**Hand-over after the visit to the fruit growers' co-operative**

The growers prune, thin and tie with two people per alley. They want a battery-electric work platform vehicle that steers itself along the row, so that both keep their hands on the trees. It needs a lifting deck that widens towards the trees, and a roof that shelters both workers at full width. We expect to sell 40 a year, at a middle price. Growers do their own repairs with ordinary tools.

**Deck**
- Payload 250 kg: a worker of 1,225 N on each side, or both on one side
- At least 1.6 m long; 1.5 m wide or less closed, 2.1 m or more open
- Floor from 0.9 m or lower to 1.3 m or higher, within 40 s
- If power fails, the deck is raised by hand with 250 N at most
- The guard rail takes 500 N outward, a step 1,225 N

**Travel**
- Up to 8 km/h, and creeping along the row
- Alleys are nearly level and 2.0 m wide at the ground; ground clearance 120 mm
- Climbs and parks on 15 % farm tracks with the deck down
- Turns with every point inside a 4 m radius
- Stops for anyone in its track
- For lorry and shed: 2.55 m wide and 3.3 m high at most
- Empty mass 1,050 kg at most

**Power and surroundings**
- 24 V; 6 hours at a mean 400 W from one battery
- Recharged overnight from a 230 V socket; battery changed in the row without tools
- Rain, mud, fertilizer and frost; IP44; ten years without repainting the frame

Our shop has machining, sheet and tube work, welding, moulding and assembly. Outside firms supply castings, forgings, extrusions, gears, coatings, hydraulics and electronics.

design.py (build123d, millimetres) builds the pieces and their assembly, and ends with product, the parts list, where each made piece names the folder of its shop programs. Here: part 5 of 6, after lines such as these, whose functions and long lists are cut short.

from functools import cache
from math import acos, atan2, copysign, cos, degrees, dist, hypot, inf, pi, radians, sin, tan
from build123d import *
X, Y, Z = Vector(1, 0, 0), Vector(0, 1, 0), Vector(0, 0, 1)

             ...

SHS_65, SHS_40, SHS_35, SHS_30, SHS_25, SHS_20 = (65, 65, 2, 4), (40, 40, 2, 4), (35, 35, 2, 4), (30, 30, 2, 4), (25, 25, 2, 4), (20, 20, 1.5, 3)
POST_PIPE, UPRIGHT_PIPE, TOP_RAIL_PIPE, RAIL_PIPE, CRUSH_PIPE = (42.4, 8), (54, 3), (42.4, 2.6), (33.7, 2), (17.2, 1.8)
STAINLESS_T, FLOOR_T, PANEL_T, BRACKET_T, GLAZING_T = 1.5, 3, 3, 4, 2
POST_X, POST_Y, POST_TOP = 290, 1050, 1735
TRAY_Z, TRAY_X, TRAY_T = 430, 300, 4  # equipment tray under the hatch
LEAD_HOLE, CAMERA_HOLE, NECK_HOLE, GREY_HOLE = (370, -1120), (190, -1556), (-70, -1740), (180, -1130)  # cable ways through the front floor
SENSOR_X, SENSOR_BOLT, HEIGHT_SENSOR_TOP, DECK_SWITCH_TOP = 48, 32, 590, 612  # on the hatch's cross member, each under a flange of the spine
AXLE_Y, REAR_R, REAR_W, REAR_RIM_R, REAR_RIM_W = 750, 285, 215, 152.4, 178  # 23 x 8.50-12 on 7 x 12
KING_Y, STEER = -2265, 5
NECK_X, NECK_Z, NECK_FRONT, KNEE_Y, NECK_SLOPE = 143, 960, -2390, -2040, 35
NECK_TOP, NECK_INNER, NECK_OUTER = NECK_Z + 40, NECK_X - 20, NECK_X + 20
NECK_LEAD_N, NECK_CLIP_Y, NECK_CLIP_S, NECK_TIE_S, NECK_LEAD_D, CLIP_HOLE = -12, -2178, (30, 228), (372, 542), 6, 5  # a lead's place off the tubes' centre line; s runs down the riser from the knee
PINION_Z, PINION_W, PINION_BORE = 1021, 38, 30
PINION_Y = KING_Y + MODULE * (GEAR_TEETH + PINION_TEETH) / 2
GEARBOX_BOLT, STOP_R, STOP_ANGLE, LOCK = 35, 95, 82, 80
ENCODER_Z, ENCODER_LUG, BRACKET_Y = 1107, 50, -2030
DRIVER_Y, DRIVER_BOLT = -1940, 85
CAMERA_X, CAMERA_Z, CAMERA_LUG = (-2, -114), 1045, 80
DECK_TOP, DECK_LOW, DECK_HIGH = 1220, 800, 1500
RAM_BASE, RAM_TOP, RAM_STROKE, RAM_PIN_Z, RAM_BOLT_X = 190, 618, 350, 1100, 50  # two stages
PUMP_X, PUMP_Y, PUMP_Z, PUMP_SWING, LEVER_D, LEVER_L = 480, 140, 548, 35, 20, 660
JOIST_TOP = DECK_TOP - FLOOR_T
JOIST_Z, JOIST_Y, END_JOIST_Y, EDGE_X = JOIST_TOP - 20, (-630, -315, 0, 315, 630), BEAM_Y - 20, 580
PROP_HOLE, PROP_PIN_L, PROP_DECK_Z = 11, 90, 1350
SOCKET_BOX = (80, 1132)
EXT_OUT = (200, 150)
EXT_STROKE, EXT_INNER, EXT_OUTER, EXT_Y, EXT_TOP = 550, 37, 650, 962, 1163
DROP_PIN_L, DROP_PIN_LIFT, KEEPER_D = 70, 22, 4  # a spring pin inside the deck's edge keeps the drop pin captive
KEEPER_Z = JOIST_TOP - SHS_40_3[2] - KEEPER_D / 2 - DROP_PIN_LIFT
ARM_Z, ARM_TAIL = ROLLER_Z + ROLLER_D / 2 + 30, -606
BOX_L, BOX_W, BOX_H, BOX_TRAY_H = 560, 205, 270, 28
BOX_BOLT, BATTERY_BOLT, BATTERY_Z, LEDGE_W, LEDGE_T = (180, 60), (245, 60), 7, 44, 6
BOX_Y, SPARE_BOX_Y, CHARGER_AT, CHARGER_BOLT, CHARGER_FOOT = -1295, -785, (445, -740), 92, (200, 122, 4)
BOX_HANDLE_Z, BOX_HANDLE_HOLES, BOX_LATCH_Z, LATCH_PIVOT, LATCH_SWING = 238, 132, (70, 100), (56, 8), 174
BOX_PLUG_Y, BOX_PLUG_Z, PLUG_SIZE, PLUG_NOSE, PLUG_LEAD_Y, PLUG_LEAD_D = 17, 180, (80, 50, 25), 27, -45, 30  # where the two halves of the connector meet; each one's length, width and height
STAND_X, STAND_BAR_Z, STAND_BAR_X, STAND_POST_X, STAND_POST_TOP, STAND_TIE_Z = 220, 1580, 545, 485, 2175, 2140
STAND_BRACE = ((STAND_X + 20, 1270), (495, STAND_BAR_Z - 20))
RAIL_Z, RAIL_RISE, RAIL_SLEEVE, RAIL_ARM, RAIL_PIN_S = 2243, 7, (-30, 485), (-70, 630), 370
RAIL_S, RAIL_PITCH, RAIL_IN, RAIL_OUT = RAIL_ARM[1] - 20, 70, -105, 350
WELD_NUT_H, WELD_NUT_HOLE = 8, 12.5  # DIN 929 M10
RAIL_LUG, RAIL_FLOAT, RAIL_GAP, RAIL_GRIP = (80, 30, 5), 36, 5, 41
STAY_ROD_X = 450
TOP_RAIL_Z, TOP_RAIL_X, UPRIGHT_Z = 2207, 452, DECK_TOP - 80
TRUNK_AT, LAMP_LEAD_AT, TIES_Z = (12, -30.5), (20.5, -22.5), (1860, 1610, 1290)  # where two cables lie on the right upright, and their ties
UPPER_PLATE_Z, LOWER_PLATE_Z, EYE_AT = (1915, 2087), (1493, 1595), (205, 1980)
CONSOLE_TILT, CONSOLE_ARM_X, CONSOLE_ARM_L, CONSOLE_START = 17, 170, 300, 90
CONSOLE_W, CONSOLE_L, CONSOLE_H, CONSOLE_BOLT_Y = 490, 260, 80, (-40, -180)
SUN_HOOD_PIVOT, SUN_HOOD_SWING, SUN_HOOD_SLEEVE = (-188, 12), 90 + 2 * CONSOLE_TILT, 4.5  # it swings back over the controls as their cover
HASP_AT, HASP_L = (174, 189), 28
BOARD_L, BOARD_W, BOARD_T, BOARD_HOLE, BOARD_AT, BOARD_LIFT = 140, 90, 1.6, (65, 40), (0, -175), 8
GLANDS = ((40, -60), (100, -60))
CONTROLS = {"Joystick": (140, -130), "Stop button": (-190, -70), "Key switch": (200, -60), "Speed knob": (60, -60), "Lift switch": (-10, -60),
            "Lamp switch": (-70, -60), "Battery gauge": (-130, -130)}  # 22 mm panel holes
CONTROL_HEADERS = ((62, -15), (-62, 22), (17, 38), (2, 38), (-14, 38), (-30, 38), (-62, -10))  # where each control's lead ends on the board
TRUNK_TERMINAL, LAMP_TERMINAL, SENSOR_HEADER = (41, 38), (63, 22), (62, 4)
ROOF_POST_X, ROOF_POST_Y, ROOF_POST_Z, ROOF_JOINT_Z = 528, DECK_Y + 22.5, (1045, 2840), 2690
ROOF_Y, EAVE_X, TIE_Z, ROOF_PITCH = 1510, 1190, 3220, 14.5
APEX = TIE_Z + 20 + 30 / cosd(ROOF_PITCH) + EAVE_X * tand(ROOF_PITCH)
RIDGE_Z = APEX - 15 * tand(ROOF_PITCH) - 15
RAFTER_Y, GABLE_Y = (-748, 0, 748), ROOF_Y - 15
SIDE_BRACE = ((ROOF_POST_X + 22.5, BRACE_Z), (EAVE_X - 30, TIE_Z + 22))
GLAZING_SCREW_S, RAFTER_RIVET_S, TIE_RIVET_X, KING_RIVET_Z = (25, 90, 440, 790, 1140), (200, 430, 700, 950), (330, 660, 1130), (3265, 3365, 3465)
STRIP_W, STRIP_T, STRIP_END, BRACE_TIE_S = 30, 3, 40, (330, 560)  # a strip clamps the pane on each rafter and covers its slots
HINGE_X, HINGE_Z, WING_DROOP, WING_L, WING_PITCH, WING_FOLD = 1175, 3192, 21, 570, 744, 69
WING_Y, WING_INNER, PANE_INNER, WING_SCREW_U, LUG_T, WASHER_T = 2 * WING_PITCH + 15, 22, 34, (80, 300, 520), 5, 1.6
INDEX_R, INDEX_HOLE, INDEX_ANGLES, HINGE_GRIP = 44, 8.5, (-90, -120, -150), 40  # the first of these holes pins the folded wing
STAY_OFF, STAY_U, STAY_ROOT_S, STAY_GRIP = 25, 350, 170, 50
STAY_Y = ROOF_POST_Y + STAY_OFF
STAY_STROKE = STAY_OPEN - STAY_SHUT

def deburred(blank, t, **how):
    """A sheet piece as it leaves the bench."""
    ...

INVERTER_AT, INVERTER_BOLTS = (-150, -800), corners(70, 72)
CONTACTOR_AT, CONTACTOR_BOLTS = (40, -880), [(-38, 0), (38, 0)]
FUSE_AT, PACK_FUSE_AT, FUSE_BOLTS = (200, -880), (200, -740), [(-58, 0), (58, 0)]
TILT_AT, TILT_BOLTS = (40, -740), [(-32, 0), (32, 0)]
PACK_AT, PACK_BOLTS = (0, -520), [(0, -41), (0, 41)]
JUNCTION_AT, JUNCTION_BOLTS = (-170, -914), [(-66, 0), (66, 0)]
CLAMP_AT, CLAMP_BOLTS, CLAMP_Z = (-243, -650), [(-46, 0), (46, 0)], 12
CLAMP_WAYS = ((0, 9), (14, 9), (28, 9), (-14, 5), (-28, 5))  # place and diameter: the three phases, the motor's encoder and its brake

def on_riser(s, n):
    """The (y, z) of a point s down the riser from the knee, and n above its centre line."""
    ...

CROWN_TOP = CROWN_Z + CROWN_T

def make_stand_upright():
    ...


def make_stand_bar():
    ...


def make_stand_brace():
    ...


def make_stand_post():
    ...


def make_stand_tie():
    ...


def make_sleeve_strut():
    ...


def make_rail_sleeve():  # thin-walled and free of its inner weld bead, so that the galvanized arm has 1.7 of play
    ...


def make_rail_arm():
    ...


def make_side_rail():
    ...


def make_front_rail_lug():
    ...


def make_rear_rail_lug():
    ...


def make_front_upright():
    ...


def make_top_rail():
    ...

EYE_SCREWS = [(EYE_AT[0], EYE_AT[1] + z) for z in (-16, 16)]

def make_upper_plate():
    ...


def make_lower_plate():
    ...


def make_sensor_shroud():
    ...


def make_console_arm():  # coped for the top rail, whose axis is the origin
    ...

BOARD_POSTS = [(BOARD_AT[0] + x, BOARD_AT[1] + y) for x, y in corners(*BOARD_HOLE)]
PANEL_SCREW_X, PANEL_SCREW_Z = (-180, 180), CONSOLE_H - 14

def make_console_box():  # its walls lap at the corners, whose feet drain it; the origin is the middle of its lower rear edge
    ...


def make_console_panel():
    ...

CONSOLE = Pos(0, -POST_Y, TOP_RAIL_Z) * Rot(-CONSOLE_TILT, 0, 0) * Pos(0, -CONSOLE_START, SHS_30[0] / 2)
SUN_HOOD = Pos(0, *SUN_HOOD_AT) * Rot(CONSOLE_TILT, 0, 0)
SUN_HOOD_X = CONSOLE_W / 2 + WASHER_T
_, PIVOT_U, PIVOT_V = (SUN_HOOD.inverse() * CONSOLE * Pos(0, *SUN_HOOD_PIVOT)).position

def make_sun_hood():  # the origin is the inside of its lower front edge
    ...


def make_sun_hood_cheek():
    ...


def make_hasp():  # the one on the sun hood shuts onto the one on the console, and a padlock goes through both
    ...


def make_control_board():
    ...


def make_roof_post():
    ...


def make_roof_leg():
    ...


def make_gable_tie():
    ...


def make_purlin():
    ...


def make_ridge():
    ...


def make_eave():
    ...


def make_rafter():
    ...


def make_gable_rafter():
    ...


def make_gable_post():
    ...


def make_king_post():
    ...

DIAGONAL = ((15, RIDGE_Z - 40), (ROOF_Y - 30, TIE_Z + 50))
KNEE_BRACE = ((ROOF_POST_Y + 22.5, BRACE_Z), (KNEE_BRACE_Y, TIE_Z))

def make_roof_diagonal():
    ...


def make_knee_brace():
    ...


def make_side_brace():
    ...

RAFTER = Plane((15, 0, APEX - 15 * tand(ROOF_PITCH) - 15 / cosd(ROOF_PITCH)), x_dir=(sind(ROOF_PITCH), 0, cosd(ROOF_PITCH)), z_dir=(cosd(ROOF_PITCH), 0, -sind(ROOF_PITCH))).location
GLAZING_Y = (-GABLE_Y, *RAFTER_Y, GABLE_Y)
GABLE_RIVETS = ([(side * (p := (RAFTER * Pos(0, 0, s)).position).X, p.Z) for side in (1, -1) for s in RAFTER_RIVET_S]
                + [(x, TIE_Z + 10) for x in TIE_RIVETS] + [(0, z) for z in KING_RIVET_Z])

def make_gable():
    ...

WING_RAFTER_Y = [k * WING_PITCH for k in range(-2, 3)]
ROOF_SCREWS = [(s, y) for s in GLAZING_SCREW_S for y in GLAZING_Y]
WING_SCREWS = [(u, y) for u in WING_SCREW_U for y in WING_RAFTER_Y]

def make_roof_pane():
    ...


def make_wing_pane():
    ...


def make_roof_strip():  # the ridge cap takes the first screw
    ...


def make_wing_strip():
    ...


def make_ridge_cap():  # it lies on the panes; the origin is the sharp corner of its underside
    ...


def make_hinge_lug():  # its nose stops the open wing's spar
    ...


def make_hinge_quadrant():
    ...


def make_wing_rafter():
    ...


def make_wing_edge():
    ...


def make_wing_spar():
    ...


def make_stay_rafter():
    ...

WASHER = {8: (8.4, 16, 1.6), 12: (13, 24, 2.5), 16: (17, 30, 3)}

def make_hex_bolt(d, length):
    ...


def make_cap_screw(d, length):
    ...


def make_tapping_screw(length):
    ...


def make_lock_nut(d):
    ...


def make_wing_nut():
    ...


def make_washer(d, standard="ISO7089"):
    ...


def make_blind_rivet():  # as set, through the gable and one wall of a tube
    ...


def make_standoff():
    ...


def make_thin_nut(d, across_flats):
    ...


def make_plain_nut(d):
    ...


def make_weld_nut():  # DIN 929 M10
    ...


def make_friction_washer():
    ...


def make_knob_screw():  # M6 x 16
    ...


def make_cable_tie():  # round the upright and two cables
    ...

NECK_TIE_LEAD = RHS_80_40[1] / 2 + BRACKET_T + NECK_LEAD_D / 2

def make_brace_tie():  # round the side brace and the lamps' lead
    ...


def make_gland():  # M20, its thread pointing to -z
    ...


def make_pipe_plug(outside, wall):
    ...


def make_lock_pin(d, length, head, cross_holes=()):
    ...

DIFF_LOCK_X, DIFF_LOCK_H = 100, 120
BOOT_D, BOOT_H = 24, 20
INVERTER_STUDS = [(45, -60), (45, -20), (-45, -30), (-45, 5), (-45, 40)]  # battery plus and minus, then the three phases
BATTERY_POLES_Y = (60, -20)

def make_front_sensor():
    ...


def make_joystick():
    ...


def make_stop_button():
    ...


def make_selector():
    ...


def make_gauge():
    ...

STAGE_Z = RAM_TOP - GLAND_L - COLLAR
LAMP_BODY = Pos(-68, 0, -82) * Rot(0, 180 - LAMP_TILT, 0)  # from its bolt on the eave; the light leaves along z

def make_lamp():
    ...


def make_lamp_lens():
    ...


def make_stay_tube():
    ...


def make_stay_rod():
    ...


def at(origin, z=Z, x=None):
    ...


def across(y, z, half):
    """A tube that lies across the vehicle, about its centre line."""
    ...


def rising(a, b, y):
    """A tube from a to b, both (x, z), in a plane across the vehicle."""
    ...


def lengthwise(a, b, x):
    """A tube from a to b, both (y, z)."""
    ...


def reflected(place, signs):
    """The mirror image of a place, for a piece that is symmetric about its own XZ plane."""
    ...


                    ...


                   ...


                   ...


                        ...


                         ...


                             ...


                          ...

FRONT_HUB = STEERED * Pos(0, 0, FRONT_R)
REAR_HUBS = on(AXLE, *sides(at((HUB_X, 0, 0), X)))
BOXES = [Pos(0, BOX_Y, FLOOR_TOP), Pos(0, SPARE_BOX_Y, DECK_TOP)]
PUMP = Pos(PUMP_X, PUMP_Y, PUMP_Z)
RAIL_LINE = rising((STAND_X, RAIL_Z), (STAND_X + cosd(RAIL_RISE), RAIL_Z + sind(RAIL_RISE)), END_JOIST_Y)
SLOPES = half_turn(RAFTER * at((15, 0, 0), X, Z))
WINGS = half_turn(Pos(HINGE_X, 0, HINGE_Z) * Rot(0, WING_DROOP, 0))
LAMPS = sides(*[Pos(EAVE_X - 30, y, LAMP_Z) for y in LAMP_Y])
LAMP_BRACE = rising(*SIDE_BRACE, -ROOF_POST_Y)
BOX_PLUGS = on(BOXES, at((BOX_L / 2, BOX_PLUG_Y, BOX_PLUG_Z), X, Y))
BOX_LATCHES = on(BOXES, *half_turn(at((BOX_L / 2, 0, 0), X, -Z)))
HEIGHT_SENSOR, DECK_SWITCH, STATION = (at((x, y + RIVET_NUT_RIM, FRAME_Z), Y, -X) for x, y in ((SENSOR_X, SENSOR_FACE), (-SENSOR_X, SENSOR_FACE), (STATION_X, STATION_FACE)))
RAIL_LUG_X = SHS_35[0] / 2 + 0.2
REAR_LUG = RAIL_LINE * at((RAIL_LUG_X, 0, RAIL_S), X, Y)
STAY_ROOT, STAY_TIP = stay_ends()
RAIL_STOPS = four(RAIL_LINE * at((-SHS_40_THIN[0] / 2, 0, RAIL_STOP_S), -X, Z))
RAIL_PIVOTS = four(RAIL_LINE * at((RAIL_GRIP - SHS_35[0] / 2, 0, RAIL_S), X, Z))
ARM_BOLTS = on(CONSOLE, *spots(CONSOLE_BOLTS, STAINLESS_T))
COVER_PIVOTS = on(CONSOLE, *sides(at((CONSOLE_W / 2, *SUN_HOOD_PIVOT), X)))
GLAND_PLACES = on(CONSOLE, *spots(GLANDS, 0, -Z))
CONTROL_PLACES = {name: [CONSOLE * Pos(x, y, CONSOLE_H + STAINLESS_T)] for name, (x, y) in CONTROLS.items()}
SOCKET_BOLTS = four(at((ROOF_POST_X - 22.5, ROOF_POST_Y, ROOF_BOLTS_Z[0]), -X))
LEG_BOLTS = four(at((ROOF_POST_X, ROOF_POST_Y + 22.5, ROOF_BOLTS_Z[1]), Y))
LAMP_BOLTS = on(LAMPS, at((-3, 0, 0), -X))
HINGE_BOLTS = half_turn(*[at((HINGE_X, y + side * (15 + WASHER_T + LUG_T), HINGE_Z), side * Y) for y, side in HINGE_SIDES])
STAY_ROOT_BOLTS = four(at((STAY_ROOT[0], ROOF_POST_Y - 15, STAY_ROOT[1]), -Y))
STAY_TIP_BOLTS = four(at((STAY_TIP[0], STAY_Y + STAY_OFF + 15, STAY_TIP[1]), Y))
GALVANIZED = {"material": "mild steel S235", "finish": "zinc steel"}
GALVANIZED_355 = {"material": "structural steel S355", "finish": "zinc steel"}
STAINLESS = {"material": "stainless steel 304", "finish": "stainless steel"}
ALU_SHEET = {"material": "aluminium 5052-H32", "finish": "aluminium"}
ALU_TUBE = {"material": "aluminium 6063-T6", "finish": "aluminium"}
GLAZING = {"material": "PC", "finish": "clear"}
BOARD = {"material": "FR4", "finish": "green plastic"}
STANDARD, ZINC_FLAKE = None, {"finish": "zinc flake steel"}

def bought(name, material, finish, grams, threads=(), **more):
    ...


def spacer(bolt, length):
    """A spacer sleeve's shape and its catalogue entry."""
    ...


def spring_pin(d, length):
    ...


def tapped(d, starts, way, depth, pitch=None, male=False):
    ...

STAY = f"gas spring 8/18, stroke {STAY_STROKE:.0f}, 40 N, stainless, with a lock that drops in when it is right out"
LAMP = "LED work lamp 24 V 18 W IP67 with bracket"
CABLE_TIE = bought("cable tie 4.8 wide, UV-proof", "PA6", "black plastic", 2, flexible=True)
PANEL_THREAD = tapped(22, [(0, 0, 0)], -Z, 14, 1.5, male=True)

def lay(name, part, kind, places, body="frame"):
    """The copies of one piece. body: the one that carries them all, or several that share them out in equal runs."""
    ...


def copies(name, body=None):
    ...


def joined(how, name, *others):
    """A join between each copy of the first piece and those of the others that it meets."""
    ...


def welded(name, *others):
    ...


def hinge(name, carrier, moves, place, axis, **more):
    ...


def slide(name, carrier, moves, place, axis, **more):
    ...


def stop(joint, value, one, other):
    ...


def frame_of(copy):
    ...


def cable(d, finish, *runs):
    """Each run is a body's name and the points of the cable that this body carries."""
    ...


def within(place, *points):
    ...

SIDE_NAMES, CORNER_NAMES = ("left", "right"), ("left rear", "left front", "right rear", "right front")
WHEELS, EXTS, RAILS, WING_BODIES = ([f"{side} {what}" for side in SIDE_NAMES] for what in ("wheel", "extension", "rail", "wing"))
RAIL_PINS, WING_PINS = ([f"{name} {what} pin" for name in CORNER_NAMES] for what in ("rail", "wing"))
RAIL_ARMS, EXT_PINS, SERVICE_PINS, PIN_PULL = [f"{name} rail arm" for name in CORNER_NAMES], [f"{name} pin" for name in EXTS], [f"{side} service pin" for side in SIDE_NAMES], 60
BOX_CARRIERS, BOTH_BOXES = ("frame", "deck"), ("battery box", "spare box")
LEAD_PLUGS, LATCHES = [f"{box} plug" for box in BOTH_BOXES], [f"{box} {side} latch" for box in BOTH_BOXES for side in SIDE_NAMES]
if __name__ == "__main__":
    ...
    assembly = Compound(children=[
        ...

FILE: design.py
        *lay("Extension pin", make_lock_pin(12, DROP_PIN_L, 26, (KEEPER_Z - DECK_TOP,)), bought("drop pin 12 x 70 with cross hole", "stainless steel", "stainless steel", 85), sides(Pos(EDGE_X, 0, DECK_TOP)), EXT_PINS),  # Extension pin
        *lay("Pin keeper", *spring_pin(KEEPER_D, 20), sides(at((EDGE_X, 0, KEEPER_Z), X)), EXT_PINS),  # Pin keeper
        # Guard rails
        *lay("Stand upright", make_stand_upright(), GALVANIZED_355, four(Pos(STAND_X, END_JOIST_Y, JOIST_TOP)), "deck"),  # Stand upright
        *lay("Stand bar", make_stand_bar(), GALVANIZED_355, four(at((STAND_X + 20, END_JOIST_Y, STAND_BAR_Z), X)), "deck"),  # Stand bar
        *lay("Stand brace", make_stand_brace(), GALVANIZED_355, four(rising(*STAND_BRACE, END_JOIST_Y)), "deck"),  # Stand brace
        *lay("Stand post", make_stand_post(), GALVANIZED_355, four(Pos(STAND_POST_X, END_JOIST_Y, STAND_BAR_Z + 20)), "deck"),  # Stand post
        *lay("Stand tie", make_stand_tie(), GALVANIZED_355, four(at((STAND_X + 20, END_JOIST_Y, STAND_TIE_Z), X)), "deck"),  # Stand tie
        *lay("Sleeve strut", make_sleeve_strut(), GALVANIZED, four(Pos(STAY_ROD_X, END_JOIST_Y, STAND_TIE_Z + 12.5)), "deck"),  # Sleeve strut
        *lay("Rail sleeve", make_rail_sleeve(), GALVANIZED_355, four(RAIL_LINE * Pos(0, 0, RAIL_SLEEVE[0])), "deck"),  # Rail sleeve
        *lay("Rail stop nut", make_weld_nut(), bought("weld nut DIN 929 M10, unplated", "steel", "zinc steel", 10, tapped(10, [(0, 0, WELD_NUT_H)], -Z, WELD_NUT_H + 1.2)), RAIL_STOPS, "deck"),  # Rail stop nut
        *lay("Rail stop screw, thread lock", make_hex_bolt(10, 16), STANDARD, on(RAIL_STOPS, Pos(0, 0, WELD_NUT_H)), "deck"),  # Rail stop screw, thread lock
        *lay("Rail arm", make_rail_arm(), GALVANIZED_355, four(RAIL_LINE * Pos(0, 0, RAIL_ARM[0])), RAIL_ARMS),  # Rail arm
        *lay("Side rail", make_side_rail(), GALVANIZED_355, sides(RAIL_LINE * at((RAIL_LUG_X - RAIL_PIPE[0] / 2, SHS_35[0] / 2 + RAIL_GAP, RAIL_S), Y, X)), RAILS),  # Side rail
        *lay("Rear rail lug", make_rear_rail_lug(), GALVANIZED_355, sides(REAR_LUG), RAILS),  # Rear rail lug
        *lay("Front rail lug", make_front_rail_lug(), GALVANIZED_355, sides(reflected(REAR_LUG, (1, -1, 1))), RAILS),  # Front rail lug
        *lay("Rail pivot sleeve", *spacer(8, RAIL_GRIP), RAIL_PIVOTS, RAIL_ARMS),  # Rail pivot sleeve
        *lay("Rail pivot washer", make_washer(8), STANDARD, RAIL_PIVOTS, RAIL_ARMS),  # Rail pivot washer
        *lay("Rail pivot bolt", make_hex_bolt(8, 55), STANDARD, on(RAIL_PIVOTS, Pos(0, 0, WASHER[8][2])), RAIL_ARMS),  # Rail pivot bolt
        *lay("Rail pivot nut", make_lock_nut(8), STANDARD, behind(RAIL_PIVOTS, RAIL_GRIP), RAIL_ARMS),  # Rail pivot nut
        *lay("Rail pin", make_lock_pin(10, 50, 22), bought("ball lock pin 10 x 50 overall", "stainless steel", "black plastic", 45), four(RAIL_LINE * at((0, -20, RAIL_PIN_S), -Y, X)), RAIL_PINS),  # Rail pin
        # Front frame and console
        *lay("Front upright", make_front_upright(), GALVANIZED_355, sides(at((POST_X, -POST_Y, UPRIGHT_Z), Z, -Y)), "deck"),  # Front upright
        *lay("Cable tie", make_cable_tie(), bought("cable tie 7.6 wide, UV-proof", "PA6", "black plastic", 3, flexible=True), [Pos(-POST_X, -POST_Y, z) for z in TIES_Z], "deck"),  # Cable tie
        *lay("Top rail", make_top_rail(), GALVANIZED_355, [across(-POST_Y, TOP_RAIL_Z, TOP_RAIL_X)], "deck"),  # Top rail
        *lay("Rail plug", make_pipe_plug(*TOP_RAIL_PIPE), bought("ribbed tube plug 42.4 x 2.6", "LDPE", "black plastic", 10), sides(at((TOP_RAIL_X, -POST_Y, TOP_RAIL_Z), X)), "deck"),  # Rail plug
        *lay("Upper plate", deburred(make_upper_plate(), PANEL_T), GALVANIZED, [Pos(0, -POST_Y, UPPER_PLATE_Z[0])], "deck"),  # Upper plate
        *lay("Lower plate", deburred(make_lower_plate(), PANEL_T), GALVANIZED, [Pos(0, -POST_Y, LOWER_PLATE_Z[0])], "deck"),  # Lower plate
        *lay("Sensor shroud", make_sensor_shroud(), GALVANIZED, [at((EYE_AT[0], -POST_Y - PANEL_T / 2, EYE_AT[1]), -Y)], "deck"),  # Sensor shroud
        *lay("Obstacle sensor", make_front_sensor(), bought("optical distance sensor 24 V 2 W with brass inserts, IP67", "PBT-GF30", "black plastic", 160, tapped(5, [(z - EYE_AT[1], 0, 0) for _, z in EYE_SCREWS], Z, 10)), [at((EYE_AT[0], -POST_Y - PANEL_T / 2, EYE_AT[1]), -Y)], "deck"),  # Obstacle sensor
        *lay("Sensor screw, thread lock", make_cap_screw(5, 12), STANDARD, [at((x, PANEL_T / 2 - POST_Y, z), Y) for x, z in EYE_SCREWS], "deck"),  # Sensor screw, thread lock
        *lay("Console arm", make_console_arm(), GALVANIZED_355, sides(Pos(CONSOLE_ARM_X, -POST_Y, TOP_RAIL_Z) * Rot(-CONSOLE_TILT, 0, 0) * at((0, 0, 0), -Y)), "deck"),  # Console arm
        *lay("Console box", deburred(make_console_box(), STAINLESS_T), STAINLESS, [CONSOLE], "deck"),  # Console box
        *lay("Console sleeve", *spacer(6, 30), behind(ARM_BOLTS, STAINLESS_T + SHS_30[0]), "deck"),  # Console sleeve
        *lay("Console bolt", make_hex_bolt(6, 45), STANDARD, ARM_BOLTS, "deck"),  # Console bolt
        *lay("Console nut", make_lock_nut(6), STANDARD, behind(ARM_BOLTS, STAINLESS_T + SHS_30[0]), "deck"),  # Console nut
        *lay("Board standoff", make_standoff(), STANDARD, on(CONSOLE, *spots(BOARD_POSTS, 0)), "deck"),  # Board standoff
        *lay("Control board", make_control_board(), BOARD, [CONSOLE * Pos(*BOARD_AT, BOARD_LIFT)], "deck"),  # Control board
        *lay("Board screw, thread lock", make_cap_screw(3, 8), STANDARD, on(CONSOLE, *spots(BOARD_POSTS, BOARD_LIFT + BOARD_T)), "deck"),  # Board screw, thread lock
        *lay("Cable gland", make_gland(), bought("cable gland M20 x 1.5", "PA6", "black plastic", 12, tapped(20, [(0, 0, 0)], -Z, 9, 1.5, male=True)), GLAND_PLACES, "deck"),  # Cable gland
        *lay("Gland nut", make_thin_nut(20, 26), bought("gland lock nut M20 x 1.5", "PA6", "black plastic", 3, tapped(20, [(0, 0, 0)], Z, 5, 1.5)), behind(GLAND_PLACES, STAINLESS_T), "deck"),  # Gland nut
        *lay("Console panel", deburred(make_console_panel(), STAINLESS_T), STAINLESS, [CONSOLE * Pos(0, 0, CONSOLE_H)], "deck"),  # Console panel
        *lay("Panel screw", make_tapping_screw(13), STANDARD, on(CONSOLE, *[at((x, y, PANEL_SCREW_Z), way) for x in PANEL_SCREW_X for y, way in ((STAINLESS_T, Y), (-CONSOLE_L - STAINLESS_T, -Y))]), "deck"),  # Panel screw
        *lay("Joystick", make_joystick(), bought("joystick switch 22 mm, four ways, spring return, 24 V, IP65", "PA6", "black plastic", 120, PANEL_THREAD), CONTROL_PLACES["Joystick"], "deck"),  # Joystick
        *lay("Stop button", make_stop_button(), bought("emergency stop button 22 mm with two contacts, 24 V 6 A, IP65", "PA6", "red plastic", 80, PANEL_THREAD), CONTROL_PLACES["Stop button"], "deck"),  # Stop button
        *lay("Key switch", make_selector(), bought("key switch 22 mm, 24 V 10 A, IP65", "PA6", "black plastic", 70, PANEL_THREAD), CONTROL_PLACES["Key switch"], "deck"),  # Key switch
        *lay("Speed knob", make_selector(), bought("potentiometer 22 mm, 5k, IP65", "PA6", "black plastic", 50, PANEL_THREAD), CONTROL_PLACES["Speed knob"], "deck"),  # Speed knob
        *lay("Lift switch", make_selector(), bought("selector switch 22 mm, three places, spring return, 24 V, IP65", "PA6", "black plastic", 50, PANEL_THREAD), CONTROL_PLACES["Lift switch"], "deck"),  # Lift switch
        *lay("Lamp switch", make_selector(), bought("selector switch 22 mm, two places, 24 V, IP65", "PA6", "black plastic", 50, PANEL_THREAD), CONTROL_PLACES["Lamp switch"], "deck"),  # Lamp switch
        *lay("Battery gauge", make_gauge(), bought("battery gauge 22 mm, 24 V, IP65", "PA6", "black plastic", 45, PANEL_THREAD), CONTROL_PLACES["Battery gauge"], "deck"),  # Battery gauge
        *lay("Switch nut", make_thin_nut(22, 27), bought("fixing nut M22 x 1.5", "PA6", "black plastic", 3, tapped(22, [(0, 0, 0)], Z, 5, 1.5)), behind(sum(CONTROL_PLACES.values(), []), STAINLESS_T), "deck"),  # Switch nut
        *lay("Sun hood", deburred(make_sun_hood(), STAINLESS_T), STAINLESS, [SUN_HOOD], "cover"),  # Sun hood
        *lay("Sun hood cheek", deburred(make_sun_hood_cheek(), STAINLESS_T), STAINLESS, on(SUN_HOOD, *sides(at((SUN_HOOD_X + STAINLESS_T / 2, 0, 0), Z, Y))), "cover"),  # Sun hood cheek
        *lay("Hasp", make_hasp(), STAINLESS, [CONSOLE * Pos(CONSOLE_W / 2, SUN_HOOD_PIVOT[0] + HASP_AT[1] - PIVOT_V, SUN_HOOD_PIVOT[1] + PIVOT_U - HASP_AT[0] - PANEL_T), SUN_HOOD * at((SUN_HOOD_X + STAINLESS_T, *HASP_AT), -Y, X)], ("deck", "cover")),  # Hasp
        *lay("Cover nut", make_plain_nut(6), {"bought": "ISO4032 M6", "material": "stainless steel", "finish": "stainless steel"}, behind(COVER_PIVOTS, STAINLESS_T), "deck"),  # Cover nut
        *lay("Cover sleeve", *spacer(6, SUN_HOOD_SLEEVE), on(COVER_PIVOTS, Pos(0, 0, SUN_HOOD_SLEEVE)), "deck"),  # Cover sleeve
        *lay("Cover washer", make_friction_washer(), bought("nylon washer 8.4 x 24 x 1.6", "PA6", "white plastic", 1), on(COVER_PIVOTS, Pos(), Pos(0, 0, WASHER_T + STAINLESS_T)), "deck"),  # Cover washer

        *lay("Cover knob, thread lock", make_knob_screw(), bought("knob screw M6 x 16, stainless", "PA6", "black plastic", 16, tapped(6, [(0, 0, 0)], -Z, 16, male=True)), on(COVER_PIVOTS, Pos(0, 0, 2 * WASHER_T + STAINLESS_T)), "deck"),  # Cover knob, thread lock
        # Roof
        *lay("Roof post", make_roof_post(), ALU_TUBE, four(Pos(ROOF_POST_X, ROOF_POST_Y, ROOF_POST_Z[0])), "deck"),  # Roof post
        *lay("Roof post sleeve", *spacer(8, 45), behind(SOCKET_BOLTS, 45), "deck"),  # Roof post sleeve
        *lay("Roof post bolt", make_hex_bolt(8, 60), STANDARD, SOCKET_BOLTS, "deck"),  # Roof post bolt
        *lay("Wing nut", make_wing_nut(), bought("wing nut M8 with nylon insert", "stainless steel", "stainless steel", 18, tapped(8, [(0, 0, 0)], Z, 10)), behind(SOCKET_BOLTS, 45), "deck"),  # Wing nut
        *lay("Roof leg", make_roof_leg(), ALU_TUBE, four(Pos(ROOF_POST_X, ROOF_POST_Y, ROOF_JOINT_Z)), "deck"),  # Roof leg
        *lay("Leg sleeve", *spacer(8, 45), LEG_BOLTS, "deck"),  # Leg sleeve
        *lay("Leg bolt", make_hex_bolt(8, 60), STANDARD, LEG_BOLTS, "deck"),  # Leg bolt
        *lay("Leg nut", make_lock_nut(8), STANDARD, behind(LEG_BOLTS, 45), "deck"),  # Leg nut
        *lay("Gable tie", make_gable_tie(), ALU_TUBE, half_turn(across(-GABLE_Y, TIE_Z + 10, EAVE_X)), "deck"),  # Gable tie
        *lay("Purlin", make_purlin(), ALU_TUBE, [at((x, 30 - ROOF_Y, TIE_Z + 15), Y) for x in (-ROOF_POST_X, 0, ROOF_POST_X)], "deck"),  # Purlin
        *lay("Eave", make_eave(), ALU_TUBE, sides(at((EAVE_X - 15, 30 - ROOF_Y, TIE_Z + 25), Y)), "deck"),  # Eave
        *lay("Ridge", make_ridge(), ALU_TUBE, [at((0, -ROOF_Y, RIDGE_Z), Y)], "deck"),  # Ridge
        *lay("Gable post", make_gable_post(), ALU_TUBE, ends(at((0, GABLE_Y, TIE_Z + 20), Z, Y)), "deck"),  # Gable post
        *lay("King post", make_king_post(), ALU_TUBE, [Pos(0, 0, TIE_Z + 30)], "deck"),  # King post
        *lay("Roof diagonal", make_roof_diagonal(), ALU_TUBE, ends(lengthwise(*DIAGONAL, 0)), "deck"),  # Roof diagonal
        *lay("Rafter", make_rafter(), ALU_TUBE, sides(*[Pos(0, y, 0) * RAFTER for y in RAFTER_Y]), "deck"),  # Rafter
        *lay("Gable rafter", make_gable_rafter(), ALU_TUBE, four(Pos(0, GABLE_Y, 0) * RAFTER), "deck"),  # Gable rafter
        *lay("Knee brace", make_knee_brace(), ALU_TUBE, four(lengthwise(*KNEE_BRACE, ROOF_POST_X)), "deck"),  # Knee brace
        *lay("Side brace", make_side_brace(), ALU_TUBE, four(rising(*SIDE_BRACE, ROOF_POST_Y)), "deck"),  # Side brace
        *lay("Hinge lug", make_hinge_lug(), ALU_SHEET, half_turn(*[Pos(HINGE_X, y + 15 + WASHER_T + LUG_T / 2, HINGE_Z) for y in WING_RAFTER_Y[1:-1]]), "deck"),  # Hinge lug
        *lay("Hinge quadrant", make_hinge_quadrant(), ALU_SHEET, four(Pos(HINGE_X, WING_Y + WASHER_T + LUG_T / 2, HINGE_Z)), "deck"),  # Hinge quadrant
        *lay("Gable", deburred(make_gable(), STAINLESS_T), ALU_SHEET, ends(Pos(0, ROOF_Y + STAINLESS_T / 2, TIE_Z)), "deck"),  # Gable
        *lay("Gable rivet", make_blind_rivet(), bought("blind rivet 4 x 8, aluminium", "aluminium", "aluminium", 0.4, set=True), ends(*[at((x, ROOF_Y + STAINLESS_T, z), Y) for x, z in GABLE_RIVETS]), "deck"),  # Gable rivet
        *lay("Roof pane", make_roof_pane(), GLAZING, SLOPES, "deck"),  # Roof pane
        *lay("Ridge cap", deburred(make_ridge_cap(), STAINLESS_T), ALU_SHEET, [Pos(0, 0, APEX + GLAZING_T / cosd(ROOF_PITCH))], "deck"),  # Ridge cap
        *lay("Roof strip", deburred(make_roof_strip(), STRIP_T), ALU_SHEET, on(SLOPES, *[Pos(0, y, GLAZING_T) for y in GLAZING_Y]), "deck"),  # Roof strip
        *lay("Roof pane screw", make_tapping_screw(13), STANDARD, on(SLOPES, *[Pos(s, y, GLAZING_T + (STAINLESS_T if s == GLAZING_SCREW_S[0] else STRIP_T)) for s, y in ROOF_SCREWS]), "deck"),  # Roof pane screw
        *lay("Lamp", make_lamp(), bought(LAMP, "aluminium", "black paint", 450), LAMPS, "deck"),  # Lamp
        *lay("Lamp lens", make_lamp_lens(), bought(LAMP, "PC", "white plastic", 50), on(LAMPS, LAMP_BODY), "deck"),  # Lamp lens
        *lay("Lamp sleeve", *spacer(8, 30), behind(LAMP_BOLTS, 33), "deck"),  # Lamp sleeve
        *lay("Lamp bolt", make_hex_bolt(8, 45), STANDARD, LAMP_BOLTS, "deck"),  # Lamp bolt
        *lay("Lamp nut", make_lock_nut(8), STANDARD, behind(LAMP_BOLTS, 33), "deck"),  # Lamp nut
        *lay("Brace tie", make_brace_tie(), CABLE_TIE, [LAMP_BRACE * Pos(0, 0, s) for s in BRACE_TIE_S], "deck"),  # Brace tie
        # Wings
        *lay("Wing rafter", make_wing_rafter(), ALU_TUBE, on(WINGS, *[at((-15, y, 0), X) for y in WING_RAFTER_Y]), WING_BODIES),  # Wing rafter
        *lay("Wing edge", make_wing_edge(), ALU_TUBE, on(WINGS, at((WING_L - 15, -WING_Y, 0), Y)), WING_BODIES),  # Wing edge
        *lay("Wing spar", make_wing_spar(), ALU_TUBE, on(WINGS, *[at((WING_INNER + 15, y + 15, 0), Y) for y in WING_RAFTER_Y[:-1]]), WING_BODIES),  # Wing spar
        *lay("Stay rafter", make_stay_rafter(), ALU_TUBE, on(WINGS, *ends(at((WING_INNER + 30, STAY_Y + STAY_OFF, 0), X))), WING_BODIES),  # Stay rafter
        *lay("Wing pane", make_wing_pane(), GLAZING, on(WINGS, Pos(0, 0, 15)), WING_BODIES),  # Wing pane
        *lay("Wing strip", deburred(make_wing_strip(), STRIP_T), ALU_SHEET, on(WINGS, *[Pos(0, y, 15 + GLAZING_T) for y in WING_RAFTER_Y]), WING_BODIES),  # Wing strip
        *lay("Wing pane screw", make_tapping_screw(13), STANDARD, on(WINGS, *spots(WING_SCREWS, 15 + GLAZING_T + STRIP_T)), WING_BODIES),  # Wing pane screw
        *lay("Hinge sleeve", *spacer(6, HINGE_GRIP), HINGE_BOLTS, "deck"),  # Hinge sleeve
        *lay("Hinge bolt", make_hex_bolt(6, 50), STANDARD, HINGE_BOLTS, "deck"),  # Hinge bolt
        *lay("Hinge washer", make_washer(8, "NYLON"), STANDARD, behind(HINGE_BOLTS, LUG_T) + behind(HINGE_BOLTS, LUG_T + WASHER_T + 30), "deck"),  # Hinge washer
        *lay("Hinge nut", make_lock_nut(6), STANDARD, behind(HINGE_BOLTS, HINGE_GRIP), "deck"),  # Hinge nut
        *lay("Wing pin", make_lock_pin(8, 48, 18), bought("ball lock pin 8 x 48 overall", "stainless steel", "stainless steel", 28), four(at((HINGE_X, WING_Y + WASHER_T + LUG_T, HINGE_Z - INDEX_R), Y)), WING_PINS),  # Wing pin
        *lay("Stay rod", make_stay_rod(), bought(STAY, "stainless steel", "stainless steel", 190), four(rising(STAY_ROOT, STAY_TIP, STAY_Y)), [f"{name} stay rod" for name in CORNER_NAMES]),  # Stay rod
        *lay("Stay tube", make_stay_tube(), bought(STAY, "stainless steel", "stainless steel", 260), four(rising(STAY_TIP, STAY_ROOT, STAY_Y)), [f"{name} stay tube" for name in CORNER_NAMES]),  # Stay tube
        *lay("Stay root sleeve", *spacer(6, STAY_GRIP), STAY_ROOT_BOLTS, "deck"),  # Stay root sleeve
        *lay("Stay root bolt", make_hex_bolt(6, 60), STANDARD, STAY_ROOT_BOLTS, "deck"),  # Stay root bolt
        *lay("Stay root nut", make_lock_nut(6), STANDARD, behind(STAY_ROOT_BOLTS, STAY_GRIP), "deck"),  # Stay root nut
        *lay("Stay tip sleeve", *spacer(6, STAY_GRIP), STAY_TIP_BOLTS, WING_BODIES),  # Stay tip sleeve
        *lay("Stay tip bolt", make_hex_bolt(6, 60), STANDARD, STAY_TIP_BOLTS, WING_BODIES),  # Stay tip bolt
        *lay("Stay tip nut", make_lock_nut(6), STANDARD, behind(STAY_TIP_BOLTS, STAY_GRIP), WING_BODIES),  # Stay tip nut
    ])

    joins = [
        # Chassis and neck
        *welded("Side member", "Corner member", "Side skirt", "Cross member", "Ram carrier", "Floor bearer", "Post beam", "Tail beam", "Axle beam", "Outrigger", "Pump bracket"),
        *welded("Corner member", "Nose member", "Corner skirt"), *welded("Nose member", "Nose skirt", "Neck sill", "Neck prop"),
        *welded("Corner skirt", "Side skirt", "Nose skirt"), *welded("Axle hanger", "Axle beam", "Axle pad"), *welded("Pump bracket", "Outrigger"), *welded("Crush sleeve", "Post beam", "Tail beam", "Ram carrier"),
        *welded("Loop handle", "Outrigger", "Floor bearer", "Tail beam"), *welded("Equipment tray", "Post beam", "Cross member"),
        *welded("Neck sill", "Cross member", "Neck riser"), *welded("Neck riser", "Neck arm", "Neck prop", "Neck gusset"), *welded("Knee plate", "Neck arm", "Neck riser"),
        *welded("Neck arm", "Neck front", "Neck plate", "Motor plate", "Steering stop"), *welded("Neck plate", "Neck front", "Steering stop"), *welded("Neck bulkhead", "Neck plate", "Neck arm"),
        *welded("Guide post", "Post foot"), *joined("press", "Post plug", "Guide post"), *joined("press", "Slider pin", "Guide post", "Post slider"),
        *joined("stake", "Floor nut", "Cross member", "Floor bearer", "Axle beam"), *joined("stake", "Hood nut", "Neck arm", "Neck riser"),
        *joined("stake", "Unit nut", "Cross member", "Tail beam"), *joined("press", "Lead clip", "Neck arm", "Neck riser"), *joined("tie", "Neck tie", "Neck riser"),
        # Steering, fork and hood
        *welded("Kingpin", "Kingpin foot"), *joined("press", "Kingpin housing", "Kingpin bearing cup", "Kingpin seal"),
        *welded("Fork crown", "Fork leg", "Fork arch"), *welded("Fork leg", "Fork arch"), *welded("Front axle", "Front hub"),
        *welded("Mast cap", "Mast", "Pointer"), *joined("press", "Pointer tip", "Pointer"), *joined("press", "Lever grip", "Pump lever"),
        *welded("Hood", "Hood front"), *welded("Hood tail", "Hood strap", "Hood baffle", "Hood back", "Hood facet"), *welded("Hood facet", "Hood back"),
        *welded("Camera arm", "Hood front", "Camera plate"),
        # Battery boxes
        *welded("Box wall", "Box plug wall"), *welded("Box ledge", "Box wall", "Box plug wall"),
        # Deck, stands and front frame
        *welded("End beam", "Beam rib", "Spine", "Sill plate", "Deck edge", "End joist", "Guide sleeve", "Rear guide sleeve", "Post socket", "Ladder bracket"),
        *welded("Sleeve nut", "Guide sleeve", "Rear guide sleeve"), *welded("Deck sill", "Sill plate", "Joist rest"),  # the nuts go on bare, and are tapped again after galvanizing
        *welded("Arm guide", "Spine", "Deck sill"), *welded("Deck joist", "Spine", "Deck edge"), *welded("Ramp rib", "Deck edge"), *welded("End joist", "Spine", "Deck edge", "Stand upright"), *joined("press", "Glide", "Arm guide"), *joined("stake", "End joist nut", "End joist"),
        *welded("Ladder stile", "Ladder bracket", "Ladder rung"), *welded("Stand upright", "Stand bar", "Stand brace", "Stand tie", "Rail sleeve"),
        *welded("Stand bar", "Stand brace", "Stand post"), *welded("Stand tie", "Stand post", "Sleeve strut"), *welded("Rail sleeve", "Sleeve strut", "Rail stop nut"),
        *welded("Front upright", "Guide sleeve", "Top rail", "Upper plate", "Lower plate"), *welded("Sensor shroud", "Upper plate"), *welded("Console arm", "Top rail"),
        *joined("tie", "Cable tie", "Front upright"), *joined("press", "Rail plug", "Top rail"), *joined("press", "Board standoff", "Console box"),
        *welded("Sun hood cheek", "Sun hood", "Hasp"), *welded("Console box", "Cover nut", "Hasp"),
        # Extensions and rails
        *welded("Extension edge", "Extension end", "Extension joist", "Pin joist", "Extension arm", "Extension handle"), *welded("Side rail", "Front rail lug", "Rear rail lug"),
        *joined("press", "Pin keeper", "Extension pin"),
        # Roof and wings
        *welded("Ridge", "Gable post", "King post", "Rafter", "Gable rafter"), *welded("Gable tie", "Gable post", "Purlin", "Eave", "Hinge quadrant"),
        *welded("Eave", "Rafter", "Gable rafter", "Side brace", "Hinge lug"), *welded("Purlin", "King post", "Roof leg", "Knee brace"),
        *welded("Roof diagonal", "King post", "Gable post"), *welded("Roof leg", "Knee brace", "Side brace"), *joined("stake", "Gable rivet", "Gable tie", "Gable rafter", "Gable post"),
        *welded("Wing rafter", "Wing edge", "Wing spar"), *welded("Stay rafter", "Wing edge", "Wing spar"), *joined("tie", "Brace tie", "Side brace"),
    ]

    rod_in, rod_out = DECK_LOW + RAM_STROKE - DECK_TOP, DECK_HIGH - DECK_TOP
    joints = [
        hinge("steer", "frame", "fork", (0, KING_Y, CROWN_TOP), Z, range=[-LOCK - STEER, LOCK - STEER]),
        hinge("pinion", "frame", "pinion", (0, PINION_Y, PINION_Z), Z),
        hinge("front wheel", "fork", "front wheel", FRONT_HUB.position, Plane(FRONT_HUB).x_dir),
        *[hinge(wheel, "frame", wheel, hub.position, X) for wheel, hub in zip(WHEELS, REAR_HUBS)],
        slide("lift stage 1", "frame", "ram stage", (0, 0, STAGE_Z), Z, range=[-RAM_STROKE, 0]),
        slide("lift stage 2", "ram stage", "deck", (0, 0, RAM_PIN_Z), Z, range=[rod_in, rod_out]),
        hinge("pump lever", "frame", "pump lever", PUMP.position, X, range=[0, PUMP_SWING], holds_by=["Lever clip-2", "Pump lever-1"]),
        # Its knobs squeeze the cover's cheeks between nylon washers
        hinge("cover", "deck", "cover", COVER_PIVOTS[0].position, -X, range=[0, SUN_HOOD_SWING], holds_by=["Cover washer-2", "Sun hood cheek-1"]),
        *[hinge(f"roller {k + 1}", "deck", f"roller {k + 1}", frame_of(roller).origin, frame_of(roller).z_dir) for k, roller in enumerate(copies("Roller"))],
        *[slide(body, "deck", body, frame_of(pin).origin, frame_of(pin).z_dir, range=[0, PIN_PULL], loose=True) for body, pin in zip(RAIL_PINS + WING_PINS, copies("Rail pin") + copies("Wing pin"))],
        *[slide(body, "frame", body, frame_of(pin).origin, Y, range=[0, PROP_PIN_L], loose=True) for body, pin in zip(SERVICE_PINS, copies("Service pin"))],
    ]
    stops = [stop("pump lever", value, "Pump socket-1", "Hand pump-1") for value in (0, PUMP_SWING)]
    stops += [stop("cover", 0, "Sun hood-1", "Console arm-1"), stop("cover", SUN_HOOD_SWING, "Hasp-2", "Hasp-1")]
    loops = []
    for k, (carrier, box, plug) in enumerate(zip(BOX_CARRIERS, BOTH_BOXES, LEAD_PLUGS)):
        latches = LATCHES[2 * k:2 * k + 2]
        joints += [
            # The tray's rim guides the box so far; above it the box is carried off
            slide(box, carrier, box, BOXES[k].position, Z, range=[0, BOX_TRAY_H - 8], lifts_off=True, after={plug: PIN_PULL, **dict.fromkeys(latches, LATCH_SWING)}, holds_by="hand"),
            slide(plug, box, plug, BOX_PLUGS[k].position, Y, range=[0, PIN_PULL], comes_out=True),
            *[hinge(latch, box, latch, (place * Pos(-LATCH_PIVOT[0], 0, LATCH_PIVOT[1])).position, -Plane(place).y_dir, range=[0, LATCH_SWING],
                    holds_by=[*copies("Latch lever", latch), f"Box latch-{LATCHES.index(latch) + 1}"])
              for latch, place in zip(latches, BOX_LATCHES[2 * k:])],
        ]
        stops += [stop(box, 0, f"Box wall-{k + 1}", f"Box tray-{k + 1}"), stop(plug, 0, f"Lead plug-{k + 1}", f"Battery plug-{k + 1}")]
    for k, (side, extension, rail, wing) in enumerate(zip((1, -1), EXTS, RAILS, WING_BODIES)):
        first = 2 * k + 1
        rear_pivot, front_pivot = frame_of(f"Rear rail lug-{k + 1}"), frame_of(f"Front rail lug-{k + 1}")
        joints += [
            slide(f"{extension} pin", "deck", f"{extension} pin", (side * EDGE_X, 0, DECK_TOP), Z, range=[0, DROP_PIN_LIFT], holds_by="hand"),
            slide(extension, "deck", extension, (side * EDGE_X, 0, ARM_Z), side * X, range=[-EXT_OUT[k], EXT_STROKE - EXT_OUT[k]],
                  after={f"{extension} pin": DROP_PIN_LIFT}, holds_by=[f"Extension pin-{k + 1}", f"Pin joist-{k + 1}"]),
            *[slide(RAIL_ARMS[n - 1], "deck", RAIL_ARMS[n - 1], frame_of(f"Rail arm-{n}").origin, frame_of(f"Rail arm-{n}").z_dir, range=[RAIL_IN, RAIL_OUT],
                    after=dict.fromkeys(RAIL_PINS[2 * k:2 * k + 2], PIN_PULL), holds_by=[f"Rail pin-{n}", f"Rail arm-{n}"]) for n in (first, first + 1)],
            hinge(rail, RAIL_ARMS[first], rail, front_pivot.origin, front_pivot.z_dir),
            hinge(wing, "deck", wing, (side * HINGE_X, 0, HINGE_Z), side * Y, range=[0, WING_FOLD],
                  after=dict.fromkeys(WING_PINS[2 * k:2 * k + 2], PIN_PULL), holds_by=[f"Stay rod-{first}", f"Stay tube-{first}"]),
        ]
        stops += [stop(extension, -EXT_OUT[k], f"Extension edge-{k + 1}", f"Arm guide-{first}"), stop(extension, EXT_STROKE - EXT_OUT[k], f"Arm stop bolt-{first}", f"Arm guide-{first}"),
                  stop(f"{extension} pin", 0, f"Extension pin-{k + 1}", "Deck floor-1"), stop(f"{extension} pin", DROP_PIN_LIFT, f"Pin keeper-{k + 1}", f"Deck edge-{k + 1}"),
                  *[stop(RAIL_ARMS[n - 1], end, f"Rail arm-{n}", copies("Rail stop screw")[n - 1]) for n in (first, first + 1) for end in (RAIL_IN, RAIL_OUT)],
                  stop(wing, 0, copies("Wing spar", wing)[1], copies("Hinge lug")[3 * k])]
        loops.append({"between": [rail, RAIL_ARMS[first - 1]], "type": "slot", "at": list(rear_pivot.origin), "axis": list(rear_pivot.z_dir), "along": list(Y)})
        for n in (first, first + 1):
            stay, root, tip = f"{CORNER_NAMES[n - 1]} stay", frame_of(f"Stay rod-{n}"), frame_of(f"Stay tube-{n}")
            joints += [hinge(f"{stay} pivot", "deck", f"{stay} rod", root.origin, Y), slide(stay, f"{stay} rod", f"{stay} tube", tip.origin, root.z_dir, range=[-STAY_STROKE, 0])]
            loops.append({"between": [f"{stay} tube", wing], "at": list(tip.origin), "axis": list(Y)})

    # Supply: the battery (24 V, 125 Ah, 200 A lasting, 350 A for a minute) feeds the 200 A fuse through its connector (280 A lasting) and two leads of 50 mm2.
    # The connector is the isolator; the spare battery hangs on the charger by one of its own. All loads at their ratings draw 186 A. The power pack is held back
    # while the traction motor is over its rating, so that the peak is 305 A.
    # Ahead of the main contactor, through the junction box's two 10 A fuses:
    #   console, 6 A with the lamps: the trunk cable, with CAN, to the control board; joystick, knob, switches, gauge and obstacle sensor: its inputs
    #   lamps, 4.5 A: the board's output, the socket on the deck beam and the coiled lead
    #   inverter's logic, 0.5 A: the board's 2 A fuse, the key switch and the trunk. The inverter charges its capacitors from this line, checks that the contactor
    #     is not welded, and only then switches the low side of its coil, which it opens again on any fault
    #   tilt sensor, height sensor, deck switch, buzzer, row camera and illuminator, 2 A: a lead each, the violet one for the camera
    # The stop buttons on the console and on the tail beam lie in series, in two channels that run in different cables; the inverter and the board compare them:
    #   contactor's coil, 0.5 A: key switch, first contacts, the trunk and the junction box
    #   inverter's enable input, which feeds its gate drivers and its outputs: key switch, second contacts, the lamps' cable, the socket's terminals and the grey lead
    # Behind the main contactor, so that the key or a stop button cuts all drives, applies the brake, locks the differential and shuts the valve:
    #   traction motor, 100 A (250 A peak): inverter, three leads of 25 mm2; its encoder: the inverter's signal plug; brake and differential lock (1 A each): its output
    #   power pack, 50 A: the 80 A fuse and its own start relay, two leads of 25 mm2; that relay's coil and the lowering valve (1 A each): the inverter's outputs, in one lead
    #   steering gearmotor, 21 A (40 A peak): the junction box's 40 A fuse, the neck cable with CAN, and the steering driver; steering encoder: the driver's input
    # Interlocks: unless both the deck switch and the height sensor find the deck down, the speed is 0.5 m/s at most, and 1 degree of tilt stops travel and lifting.
    # The height sensor ends the lift at both ends, and halts the sinking deck 120 above its lowest place; it goes on, with the buzzer, when the switch is turned again.
    # The row camera stops the vehicle for what stands in its track; the sensor on the front frame watches for wires and branches at the workers' height.
    RED, BLACK, VIOLET, ORANGE, GREY = "red plastic", "black rubber", "violet plastic", "orange plastic", "grey plastic"
    tray = lambda place, x, y, z: (place[0] + x, place[1] + y, TRAY_Z + TRAY_T + z)
    plus, minus, *phases = [tray(INVERTER_AT, x, y, 62 + BOOT_H) for x, y in INVERTER_STUDS]
    fuse_in, fuse_out, pack_out, pack_in = (tray(place, x, 0, 36 + BOOT_H) for place in (FUSE_AT, PACK_FUSE_AT) for x in (32, -32))
    contactor_in, contactor_out = (tray(CONTACTOR_AT, x, 0, 70 + BOOT_H) for x in (15, -15))
    lead_x, lead_y, under = *LEAD_HOLE, 480
    plug_lead = lambda k, y: within(BOX_PLUGS[k], *[(PLUG_SIZE[0] + x, y, PLUG_SIZE[2] / 2) for x in (0, 15)])
    clamped = lambda x: [tray(CLAMP_AT, x, y, CLAMP_Z) for y in (-24, -12, 0, 12, 22)]
    tied = lambda spot: [(spot[0] - POST_X, spot[1] - POST_Y, z + step) for z in TIES_Z for step in (25, 0, -25)]
    board = lambda x, y, z=0: (BOARD_AT[0] + x, BOARD_AT[1] + y, BOARD_LIFT + BOARD_T + z)
    gland = lambda k, x, z: (GLANDS[k][0] + x, GLANDS[k][1], z)
    lamp_lead = [(1074, 12, 3184), (1066, 50, 3218), (1105, 130, 3244), (1120, 220, 3247), (1120, 330, 3247)]
    clip_x, tie_x = NECK_OUTER + NECK_LEAD_D / 2 + 1, NECK_X + NECK_TIE_LEAD
    round_tray = [(-150, -296, 506), (-260, -302, 506), (-314, -335, 508), (-312, -390, 516), (-292, -470, 530), (-275, -600, 540), (-190, -665, 525)]
    held_at = lambda x, row: [(x, *on_riser(s + step, NECK_LEAD_N)) for s in row for step in (-14, -5, 5, 14)]
    neck_lead = [(173, -2402, 977), (171, -2300, 955), *[(clip_x, NECK_CLIP_Y + step, NECK_Z + NECK_LEAD_N) for step in (-20, 0, 20, 100)], *held_at(clip_x, NECK_CLIP_S),
                 (tie_x + 1, *on_riser(320, NECK_LEAD_N)), *held_at(tie_x, NECK_TIE_S), (183, -1568, 620), (*CAMERA_HOLE, 596), (*CAMERA_HOLE, 560), (225, -1470, 495)]
    cables = [
        # Battery and tray
        *[cable(12, colour, [body, *within(box, (189, y, BATTERY_Z + 195), (205, 0.75 * y - 12, 228), (240, 0.15 * y + PLUG_LEAD_Y + offset, 205), (BOX_L / 2 - 8, PLUG_LEAD_Y + offset, BOX_PLUG_Z + 3))])
          for body, box in zip(BOTH_BOXES, BOXES) for colour, y, offset in zip((RED, BLACK), BATTERY_POLES_Y, (6, -6))],
        cable(12, RED, [LEAD_PLUGS[0], *plug_lead(0, 11)], ["frame", (322, -1145, 782), (368, -1124, 715), (lead_x + 7, lead_y, 640), (lead_x + 7, lead_y, 550), (372, -1075, under),
                        (345, -960, under + 10), (290, -892, 525), fuse_in]),
        cable(12, BLACK, [LEAD_PLUGS[0], *plug_lead(0, -11)], ["frame", (316, -1148, 760), (353, -1126, 705), (lead_x - 7, lead_y, 640), (lead_x - 7, lead_y, 545), (357, -1080, under - 12),
                          (335, -900, 470), (260, -815, 480), (110, -810, 515), (-40, -815, 550), minus]),
        cable(12, RED, ["frame", fuse_out, tray(FUSE_AT, -60, 0, 108), tray(CONTACTOR_AT, 55, 0, 125), contactor_in]),
        cable(12, RED, ["frame", contactor_out, tray(CONTACTOR_AT, -45, 5, 122), tray(CONTACTOR_AT, -110, 15, 120), plus]),
        cable(6, RED, ["frame", fuse_out, tray(FUSE_AT, -70, -35, 78), (0, -932, 485), tray(JUNCTION_AT, 95, -12, 38), tray(JUNCTION_AT, 58, -12, 36)]),
        cable(6, RED, ["frame", plus, tray(INVERTER_AT, 68, -78, 92), tray(JUNCTION_AT, 92, 14, 58), tray(JUNCTION_AT, 58, 10, 42)]),
        cable(6, BLACK, ["frame", minus, tray(INVERTER_AT, 15, -45, 98), tray(JUNCTION_AT, 20, 22, 86), tray(JUNCTION_AT, 20, 5, 50)]),
        cable(4, BLACK, ["frame", tray(CONTACTOR_AT, -29, 0, 25), (-40, -905, 457), tray(JUNCTION_AT, 58, 0, 22)]),
        cable(5, BLACK, ["frame", tray(INVERTER_AT, -61, -55, 25), (-245, -870, 462), (-252, -892, 468), tray(JUNCTION_AT, -58, 12, 38)]),
        cable(4, BLACK, ["frame", tray(TILT_AT, -24, 12, 18), tray(INVERTER_AT, 61, 55, 25)]),
        cable(6, BLACK, ["deck", (CHARGER_AT[0] - 84, CHARGER_AT[1] + 30, DECK_TOP + 50), (335, -680, DECK_TOP + 55), (305, -610, DECK_TOP + 110), (295, -625, DECK_TOP + 170)], [LEAD_PLUGS[1], *plug_lead(1, 0)[::-1]]),
        *[cable(4, BLACK, ["frame", *within(sensor, (0, -19.5, 22)), (SENSOR_X * side - 25, -288, 508), *[(x, y, z + 2.5 * side) for x, y, z in round_tray], tray(INVERTER_AT, 15 + 6 * side, 80, 40)]) for sensor, side in ((HEIGHT_SENSOR, 1), (DECK_SWITCH, -1))],
        cable(6, BLACK, ["frame", *within(STATION, (0, -34, 25), (-5, -62, 12)), (-398, 1040, 500), *[(-390, y, 508) for y in (900, 600, -300, -800)], (-340, -890, 495), tray(JUNCTION_AT, -58, 2, 44)]),
        # Traction
        *[cable(9, ORANGE, ["frame", stud, (CLAMP_AT[0] + way + 3, stud[1] + 22, 532), (CLAMP_AT[0] + way, -705, 470), *clamped(way), (-305 + 14 * k, -575, 452), (-352 + 14 * k, -470, 490), (-352 + 14 * k, -330, 490),
                            (-200 + 25 * k, 100, 490), (-200 + 25 * k, 720, 485), (-200 + 25 * k, 866, 446)]) for k, (stud, (way, _)) in enumerate(zip(phases, CLAMP_WAYS))],
        *[cable(5, BLACK, ["frame", tray(INVERTER_AT, -61, y, 25), (CLAMP_AT[0] + way + 8, y - 775, 456), *clamped(way), (x + 18, -590, 450), (x - 20, -470, 470), (x, -330, 474), (x + 100, 100, 474), (x + 100, 720, 474), *end])
          for (way, _), y, x, end in zip(CLAMP_WAYS[3:], (50, 30), (-340, -354), ([(-245, 830, 455), (-220, 886, 446)], [(-280, 850, 455), (-305, 896, 407)]))],
        cable(4, BLACK, ["frame", (-305, 916, 407), (-292, 920, 465), (-160, 905, 492), (60, 790, 470), (DIFF_LOCK_X, AXLE_Y, REAR_R + DIFF_LOCK_H)]),
        cable(9, RED, ["frame", contactor_out, (45, -835, 562), (130, -762, 535), pack_in]),
        cable(9, RED, ["frame", pack_out, (220, -712, 525), (150, -668, 522), tray(PACK_AT, 120, -95, 80)]),
        cable(9, BLACK, ["frame", minus, (-50, -770, 540), (100, -668, 478), (170, -630, 480), tray(PACK_AT, 180, -57, 68)]),
        cable(4, BLACK, ["frame", tray(INVERTER_AT, 40, 80, 40), (-80, -650, 560), (-55, -520, 578), (-30, -440, 570), tray(PACK_AT, 0, 95, 108)]),
        cable(13, BLACK, ["frame", tray(PACK_AT, -28, 58, 35), (-80, -400, 470), (-240, -385, 470), (-312, -350, 452), (-290, -220, 440), (-150, -60, 440), (-102, 0, 380), (-102, 0, 270), (-70, 0, RAM_BASE + 22)]),
        cable(13, BLACK, ["frame", (PUMP_X, PUMP_Y, PUMP_Z - 242), (PUMP_X - 35, PUMP_Y - 5, 262), (405, 140, 330), (350, 145, 450), (220, 90, 480), (110, 20, 440), (102, 0, 270), (70, 0, RAM_BASE + 22)]),
        cable(10, BLACK, ["frame", tray(PACK_AT, 28, 58, 35), (80, -400, 470), (250, -390, 470), (330, -330, 470), (340, -100, 420), (380, 110, 400), (PUMP_X - 30, PUMP_Y, 400)]),
        # Steering and row camera
        cable(10, BLACK, ["frame", tray(JUNCTION_AT, -30, -21, 26), (-222, -968, 460), (-285, -978, 462), (-320, -1010, 465), (-315, -1100, 470), (-200, -1420, 490), (-70, -1680, 500), (*NECK_HOLE, 570), (*NECK_HOLE, 640),
                          (-65, -1800, 850), (-55, -1835, 990), (-45, DRIVER_Y + 39, 1030)]),
        cable(7, BLACK, ["frame", (42, DRIVER_Y + 39, 1035), (42, -1860, 1030), (42, -1835, 995)]),
        cable(5, BLACK, ["frame", (0, KING_Y + 55, ENCODER_Z + 16), (0, -2025, ENCODER_Z + 15), (0, -1975, 1098), (0, -1955, 1050)]),
        cable(NECK_LEAD_D, VIOLET, ["frame", (CAMERA_X[0] - 28, -2531, 959), (-5, -2525, 925), (66, -2512, 945), (78, -2486, 1015), (125, -2445, 1005), *neck_lead,
                                    (300, -1150, 470), (312, -1010, 470), (240, -950, 470), (-90, -965, 462), tray(JUNCTION_AT, 35, -21, 26)]),
        cable(NECK_LEAD_D, BLACK, ["frame", (CAMERA_X[1] - 28, -2531, 959), (-150, -2515, 922), (-172, -2460, 945), *[(-x, y, z) for x, y, z in neck_lead],
                                   (-298, -1150, 485), (-310, -1010, 482), (-270, -962, 478), (-225, -960, 474), tray(JUNCTION_AT, -45, -21, 40)]),
        # Console: the trunk, whose loop of 1,100 behind the battery box spans the 970 of the raised deck; the sensor, the lamps' socket, and the controls
        cable(11, BLACK, ["deck", *within(CONSOLE, board(*TRUNK_TERMINAL), board(40, 62, 42), gland(0, 0, 40), gland(0, 0, 10), gland(0, 0, -28), gland(0, 0, -45)), (30, -1190, 2080), (-170, -1125, 2000), (-262, -1092, 1935), *tied(TRUNK_AT), (-262, -1105, 1205), (-210, -1128, 1125)],
              ["frame", (-20, -1140, 900), (-40, -1150, 700), (-220, -1150, 672), (-330, -1135, 720), (-lead_x, lead_y, 640), (-lead_x, lead_y, 560), (-365, -1070, under), (-345, -960, 470), (-290, -922, 464),
               tray(JUNCTION_AT, -58, -8, 28)]),
        cable(5, BLACK, ["deck", *within(CONSOLE, board(*SENSOR_HEADER), board(80, 50, 25), gland(1, 3, 25), gland(1, 3, 8), gland(1, 3, -28), gland(1, 3, -45)), (160, -1130, 2150), (240, -1075, 2130), (256, -1060, 2060), (256, -1060, 1940),
                         (235, -1066, 1895), (205, -1073, 1925), (205, -1073, 1954)]),
        cable(6, BLACK, ["deck", *within(CONSOLE, board(*LAMP_TERMINAL), board(72, 60, 32), gland(1, -3, 30), gland(1, -3, 8), gland(1, -3, -28), gland(1, -3, -45)), (60, -1185, 2080), (-155, -1112, 1985), (-252, -1082, 1930), *tied(LAMP_LEAD_AT), (-238, -1062, 1205),
                         (-130, -1020, 1150), (SOCKET_BOX[0] - 30, -1000, SOCKET_BOX[1] + 20)]),
        cable(5, GREY, ["deck", (SOCKET_BOX[0] + 30, -1000, SOCKET_BOX[1] - 22), (140, -1020, 1105), (165, -1075, 1085)],
              ["frame", (205, -1115, 950), (170, -1135, 800), (45, -1145, 740), (25, -1145, 662), (100, -1140, 648), (155, -1132, 685), (*GREY_HOLE, 640), (*GREY_HOLE, 550), (220, -1110, 485),
               (304, -1050, 455), (306, -990, 452), (240, -965, 452), (-110, -975, 452), tray(JUNCTION_AT, 12, -21, 18)]),

        *[cable(4, BLACK, ["deck", *within(CONSOLE, (x, y, CONSOLE_H - 43.5), (0.9 * x, y - 14, 24), ((x + u) / 2, (y + BOARD_AT[1] + v) / 2 - 5, 32), board(u, v + 8, 18), board(u, v))])
          for (x, y), (u, v) in zip(CONTROLS.values(), CONTROL_HEADERS)],
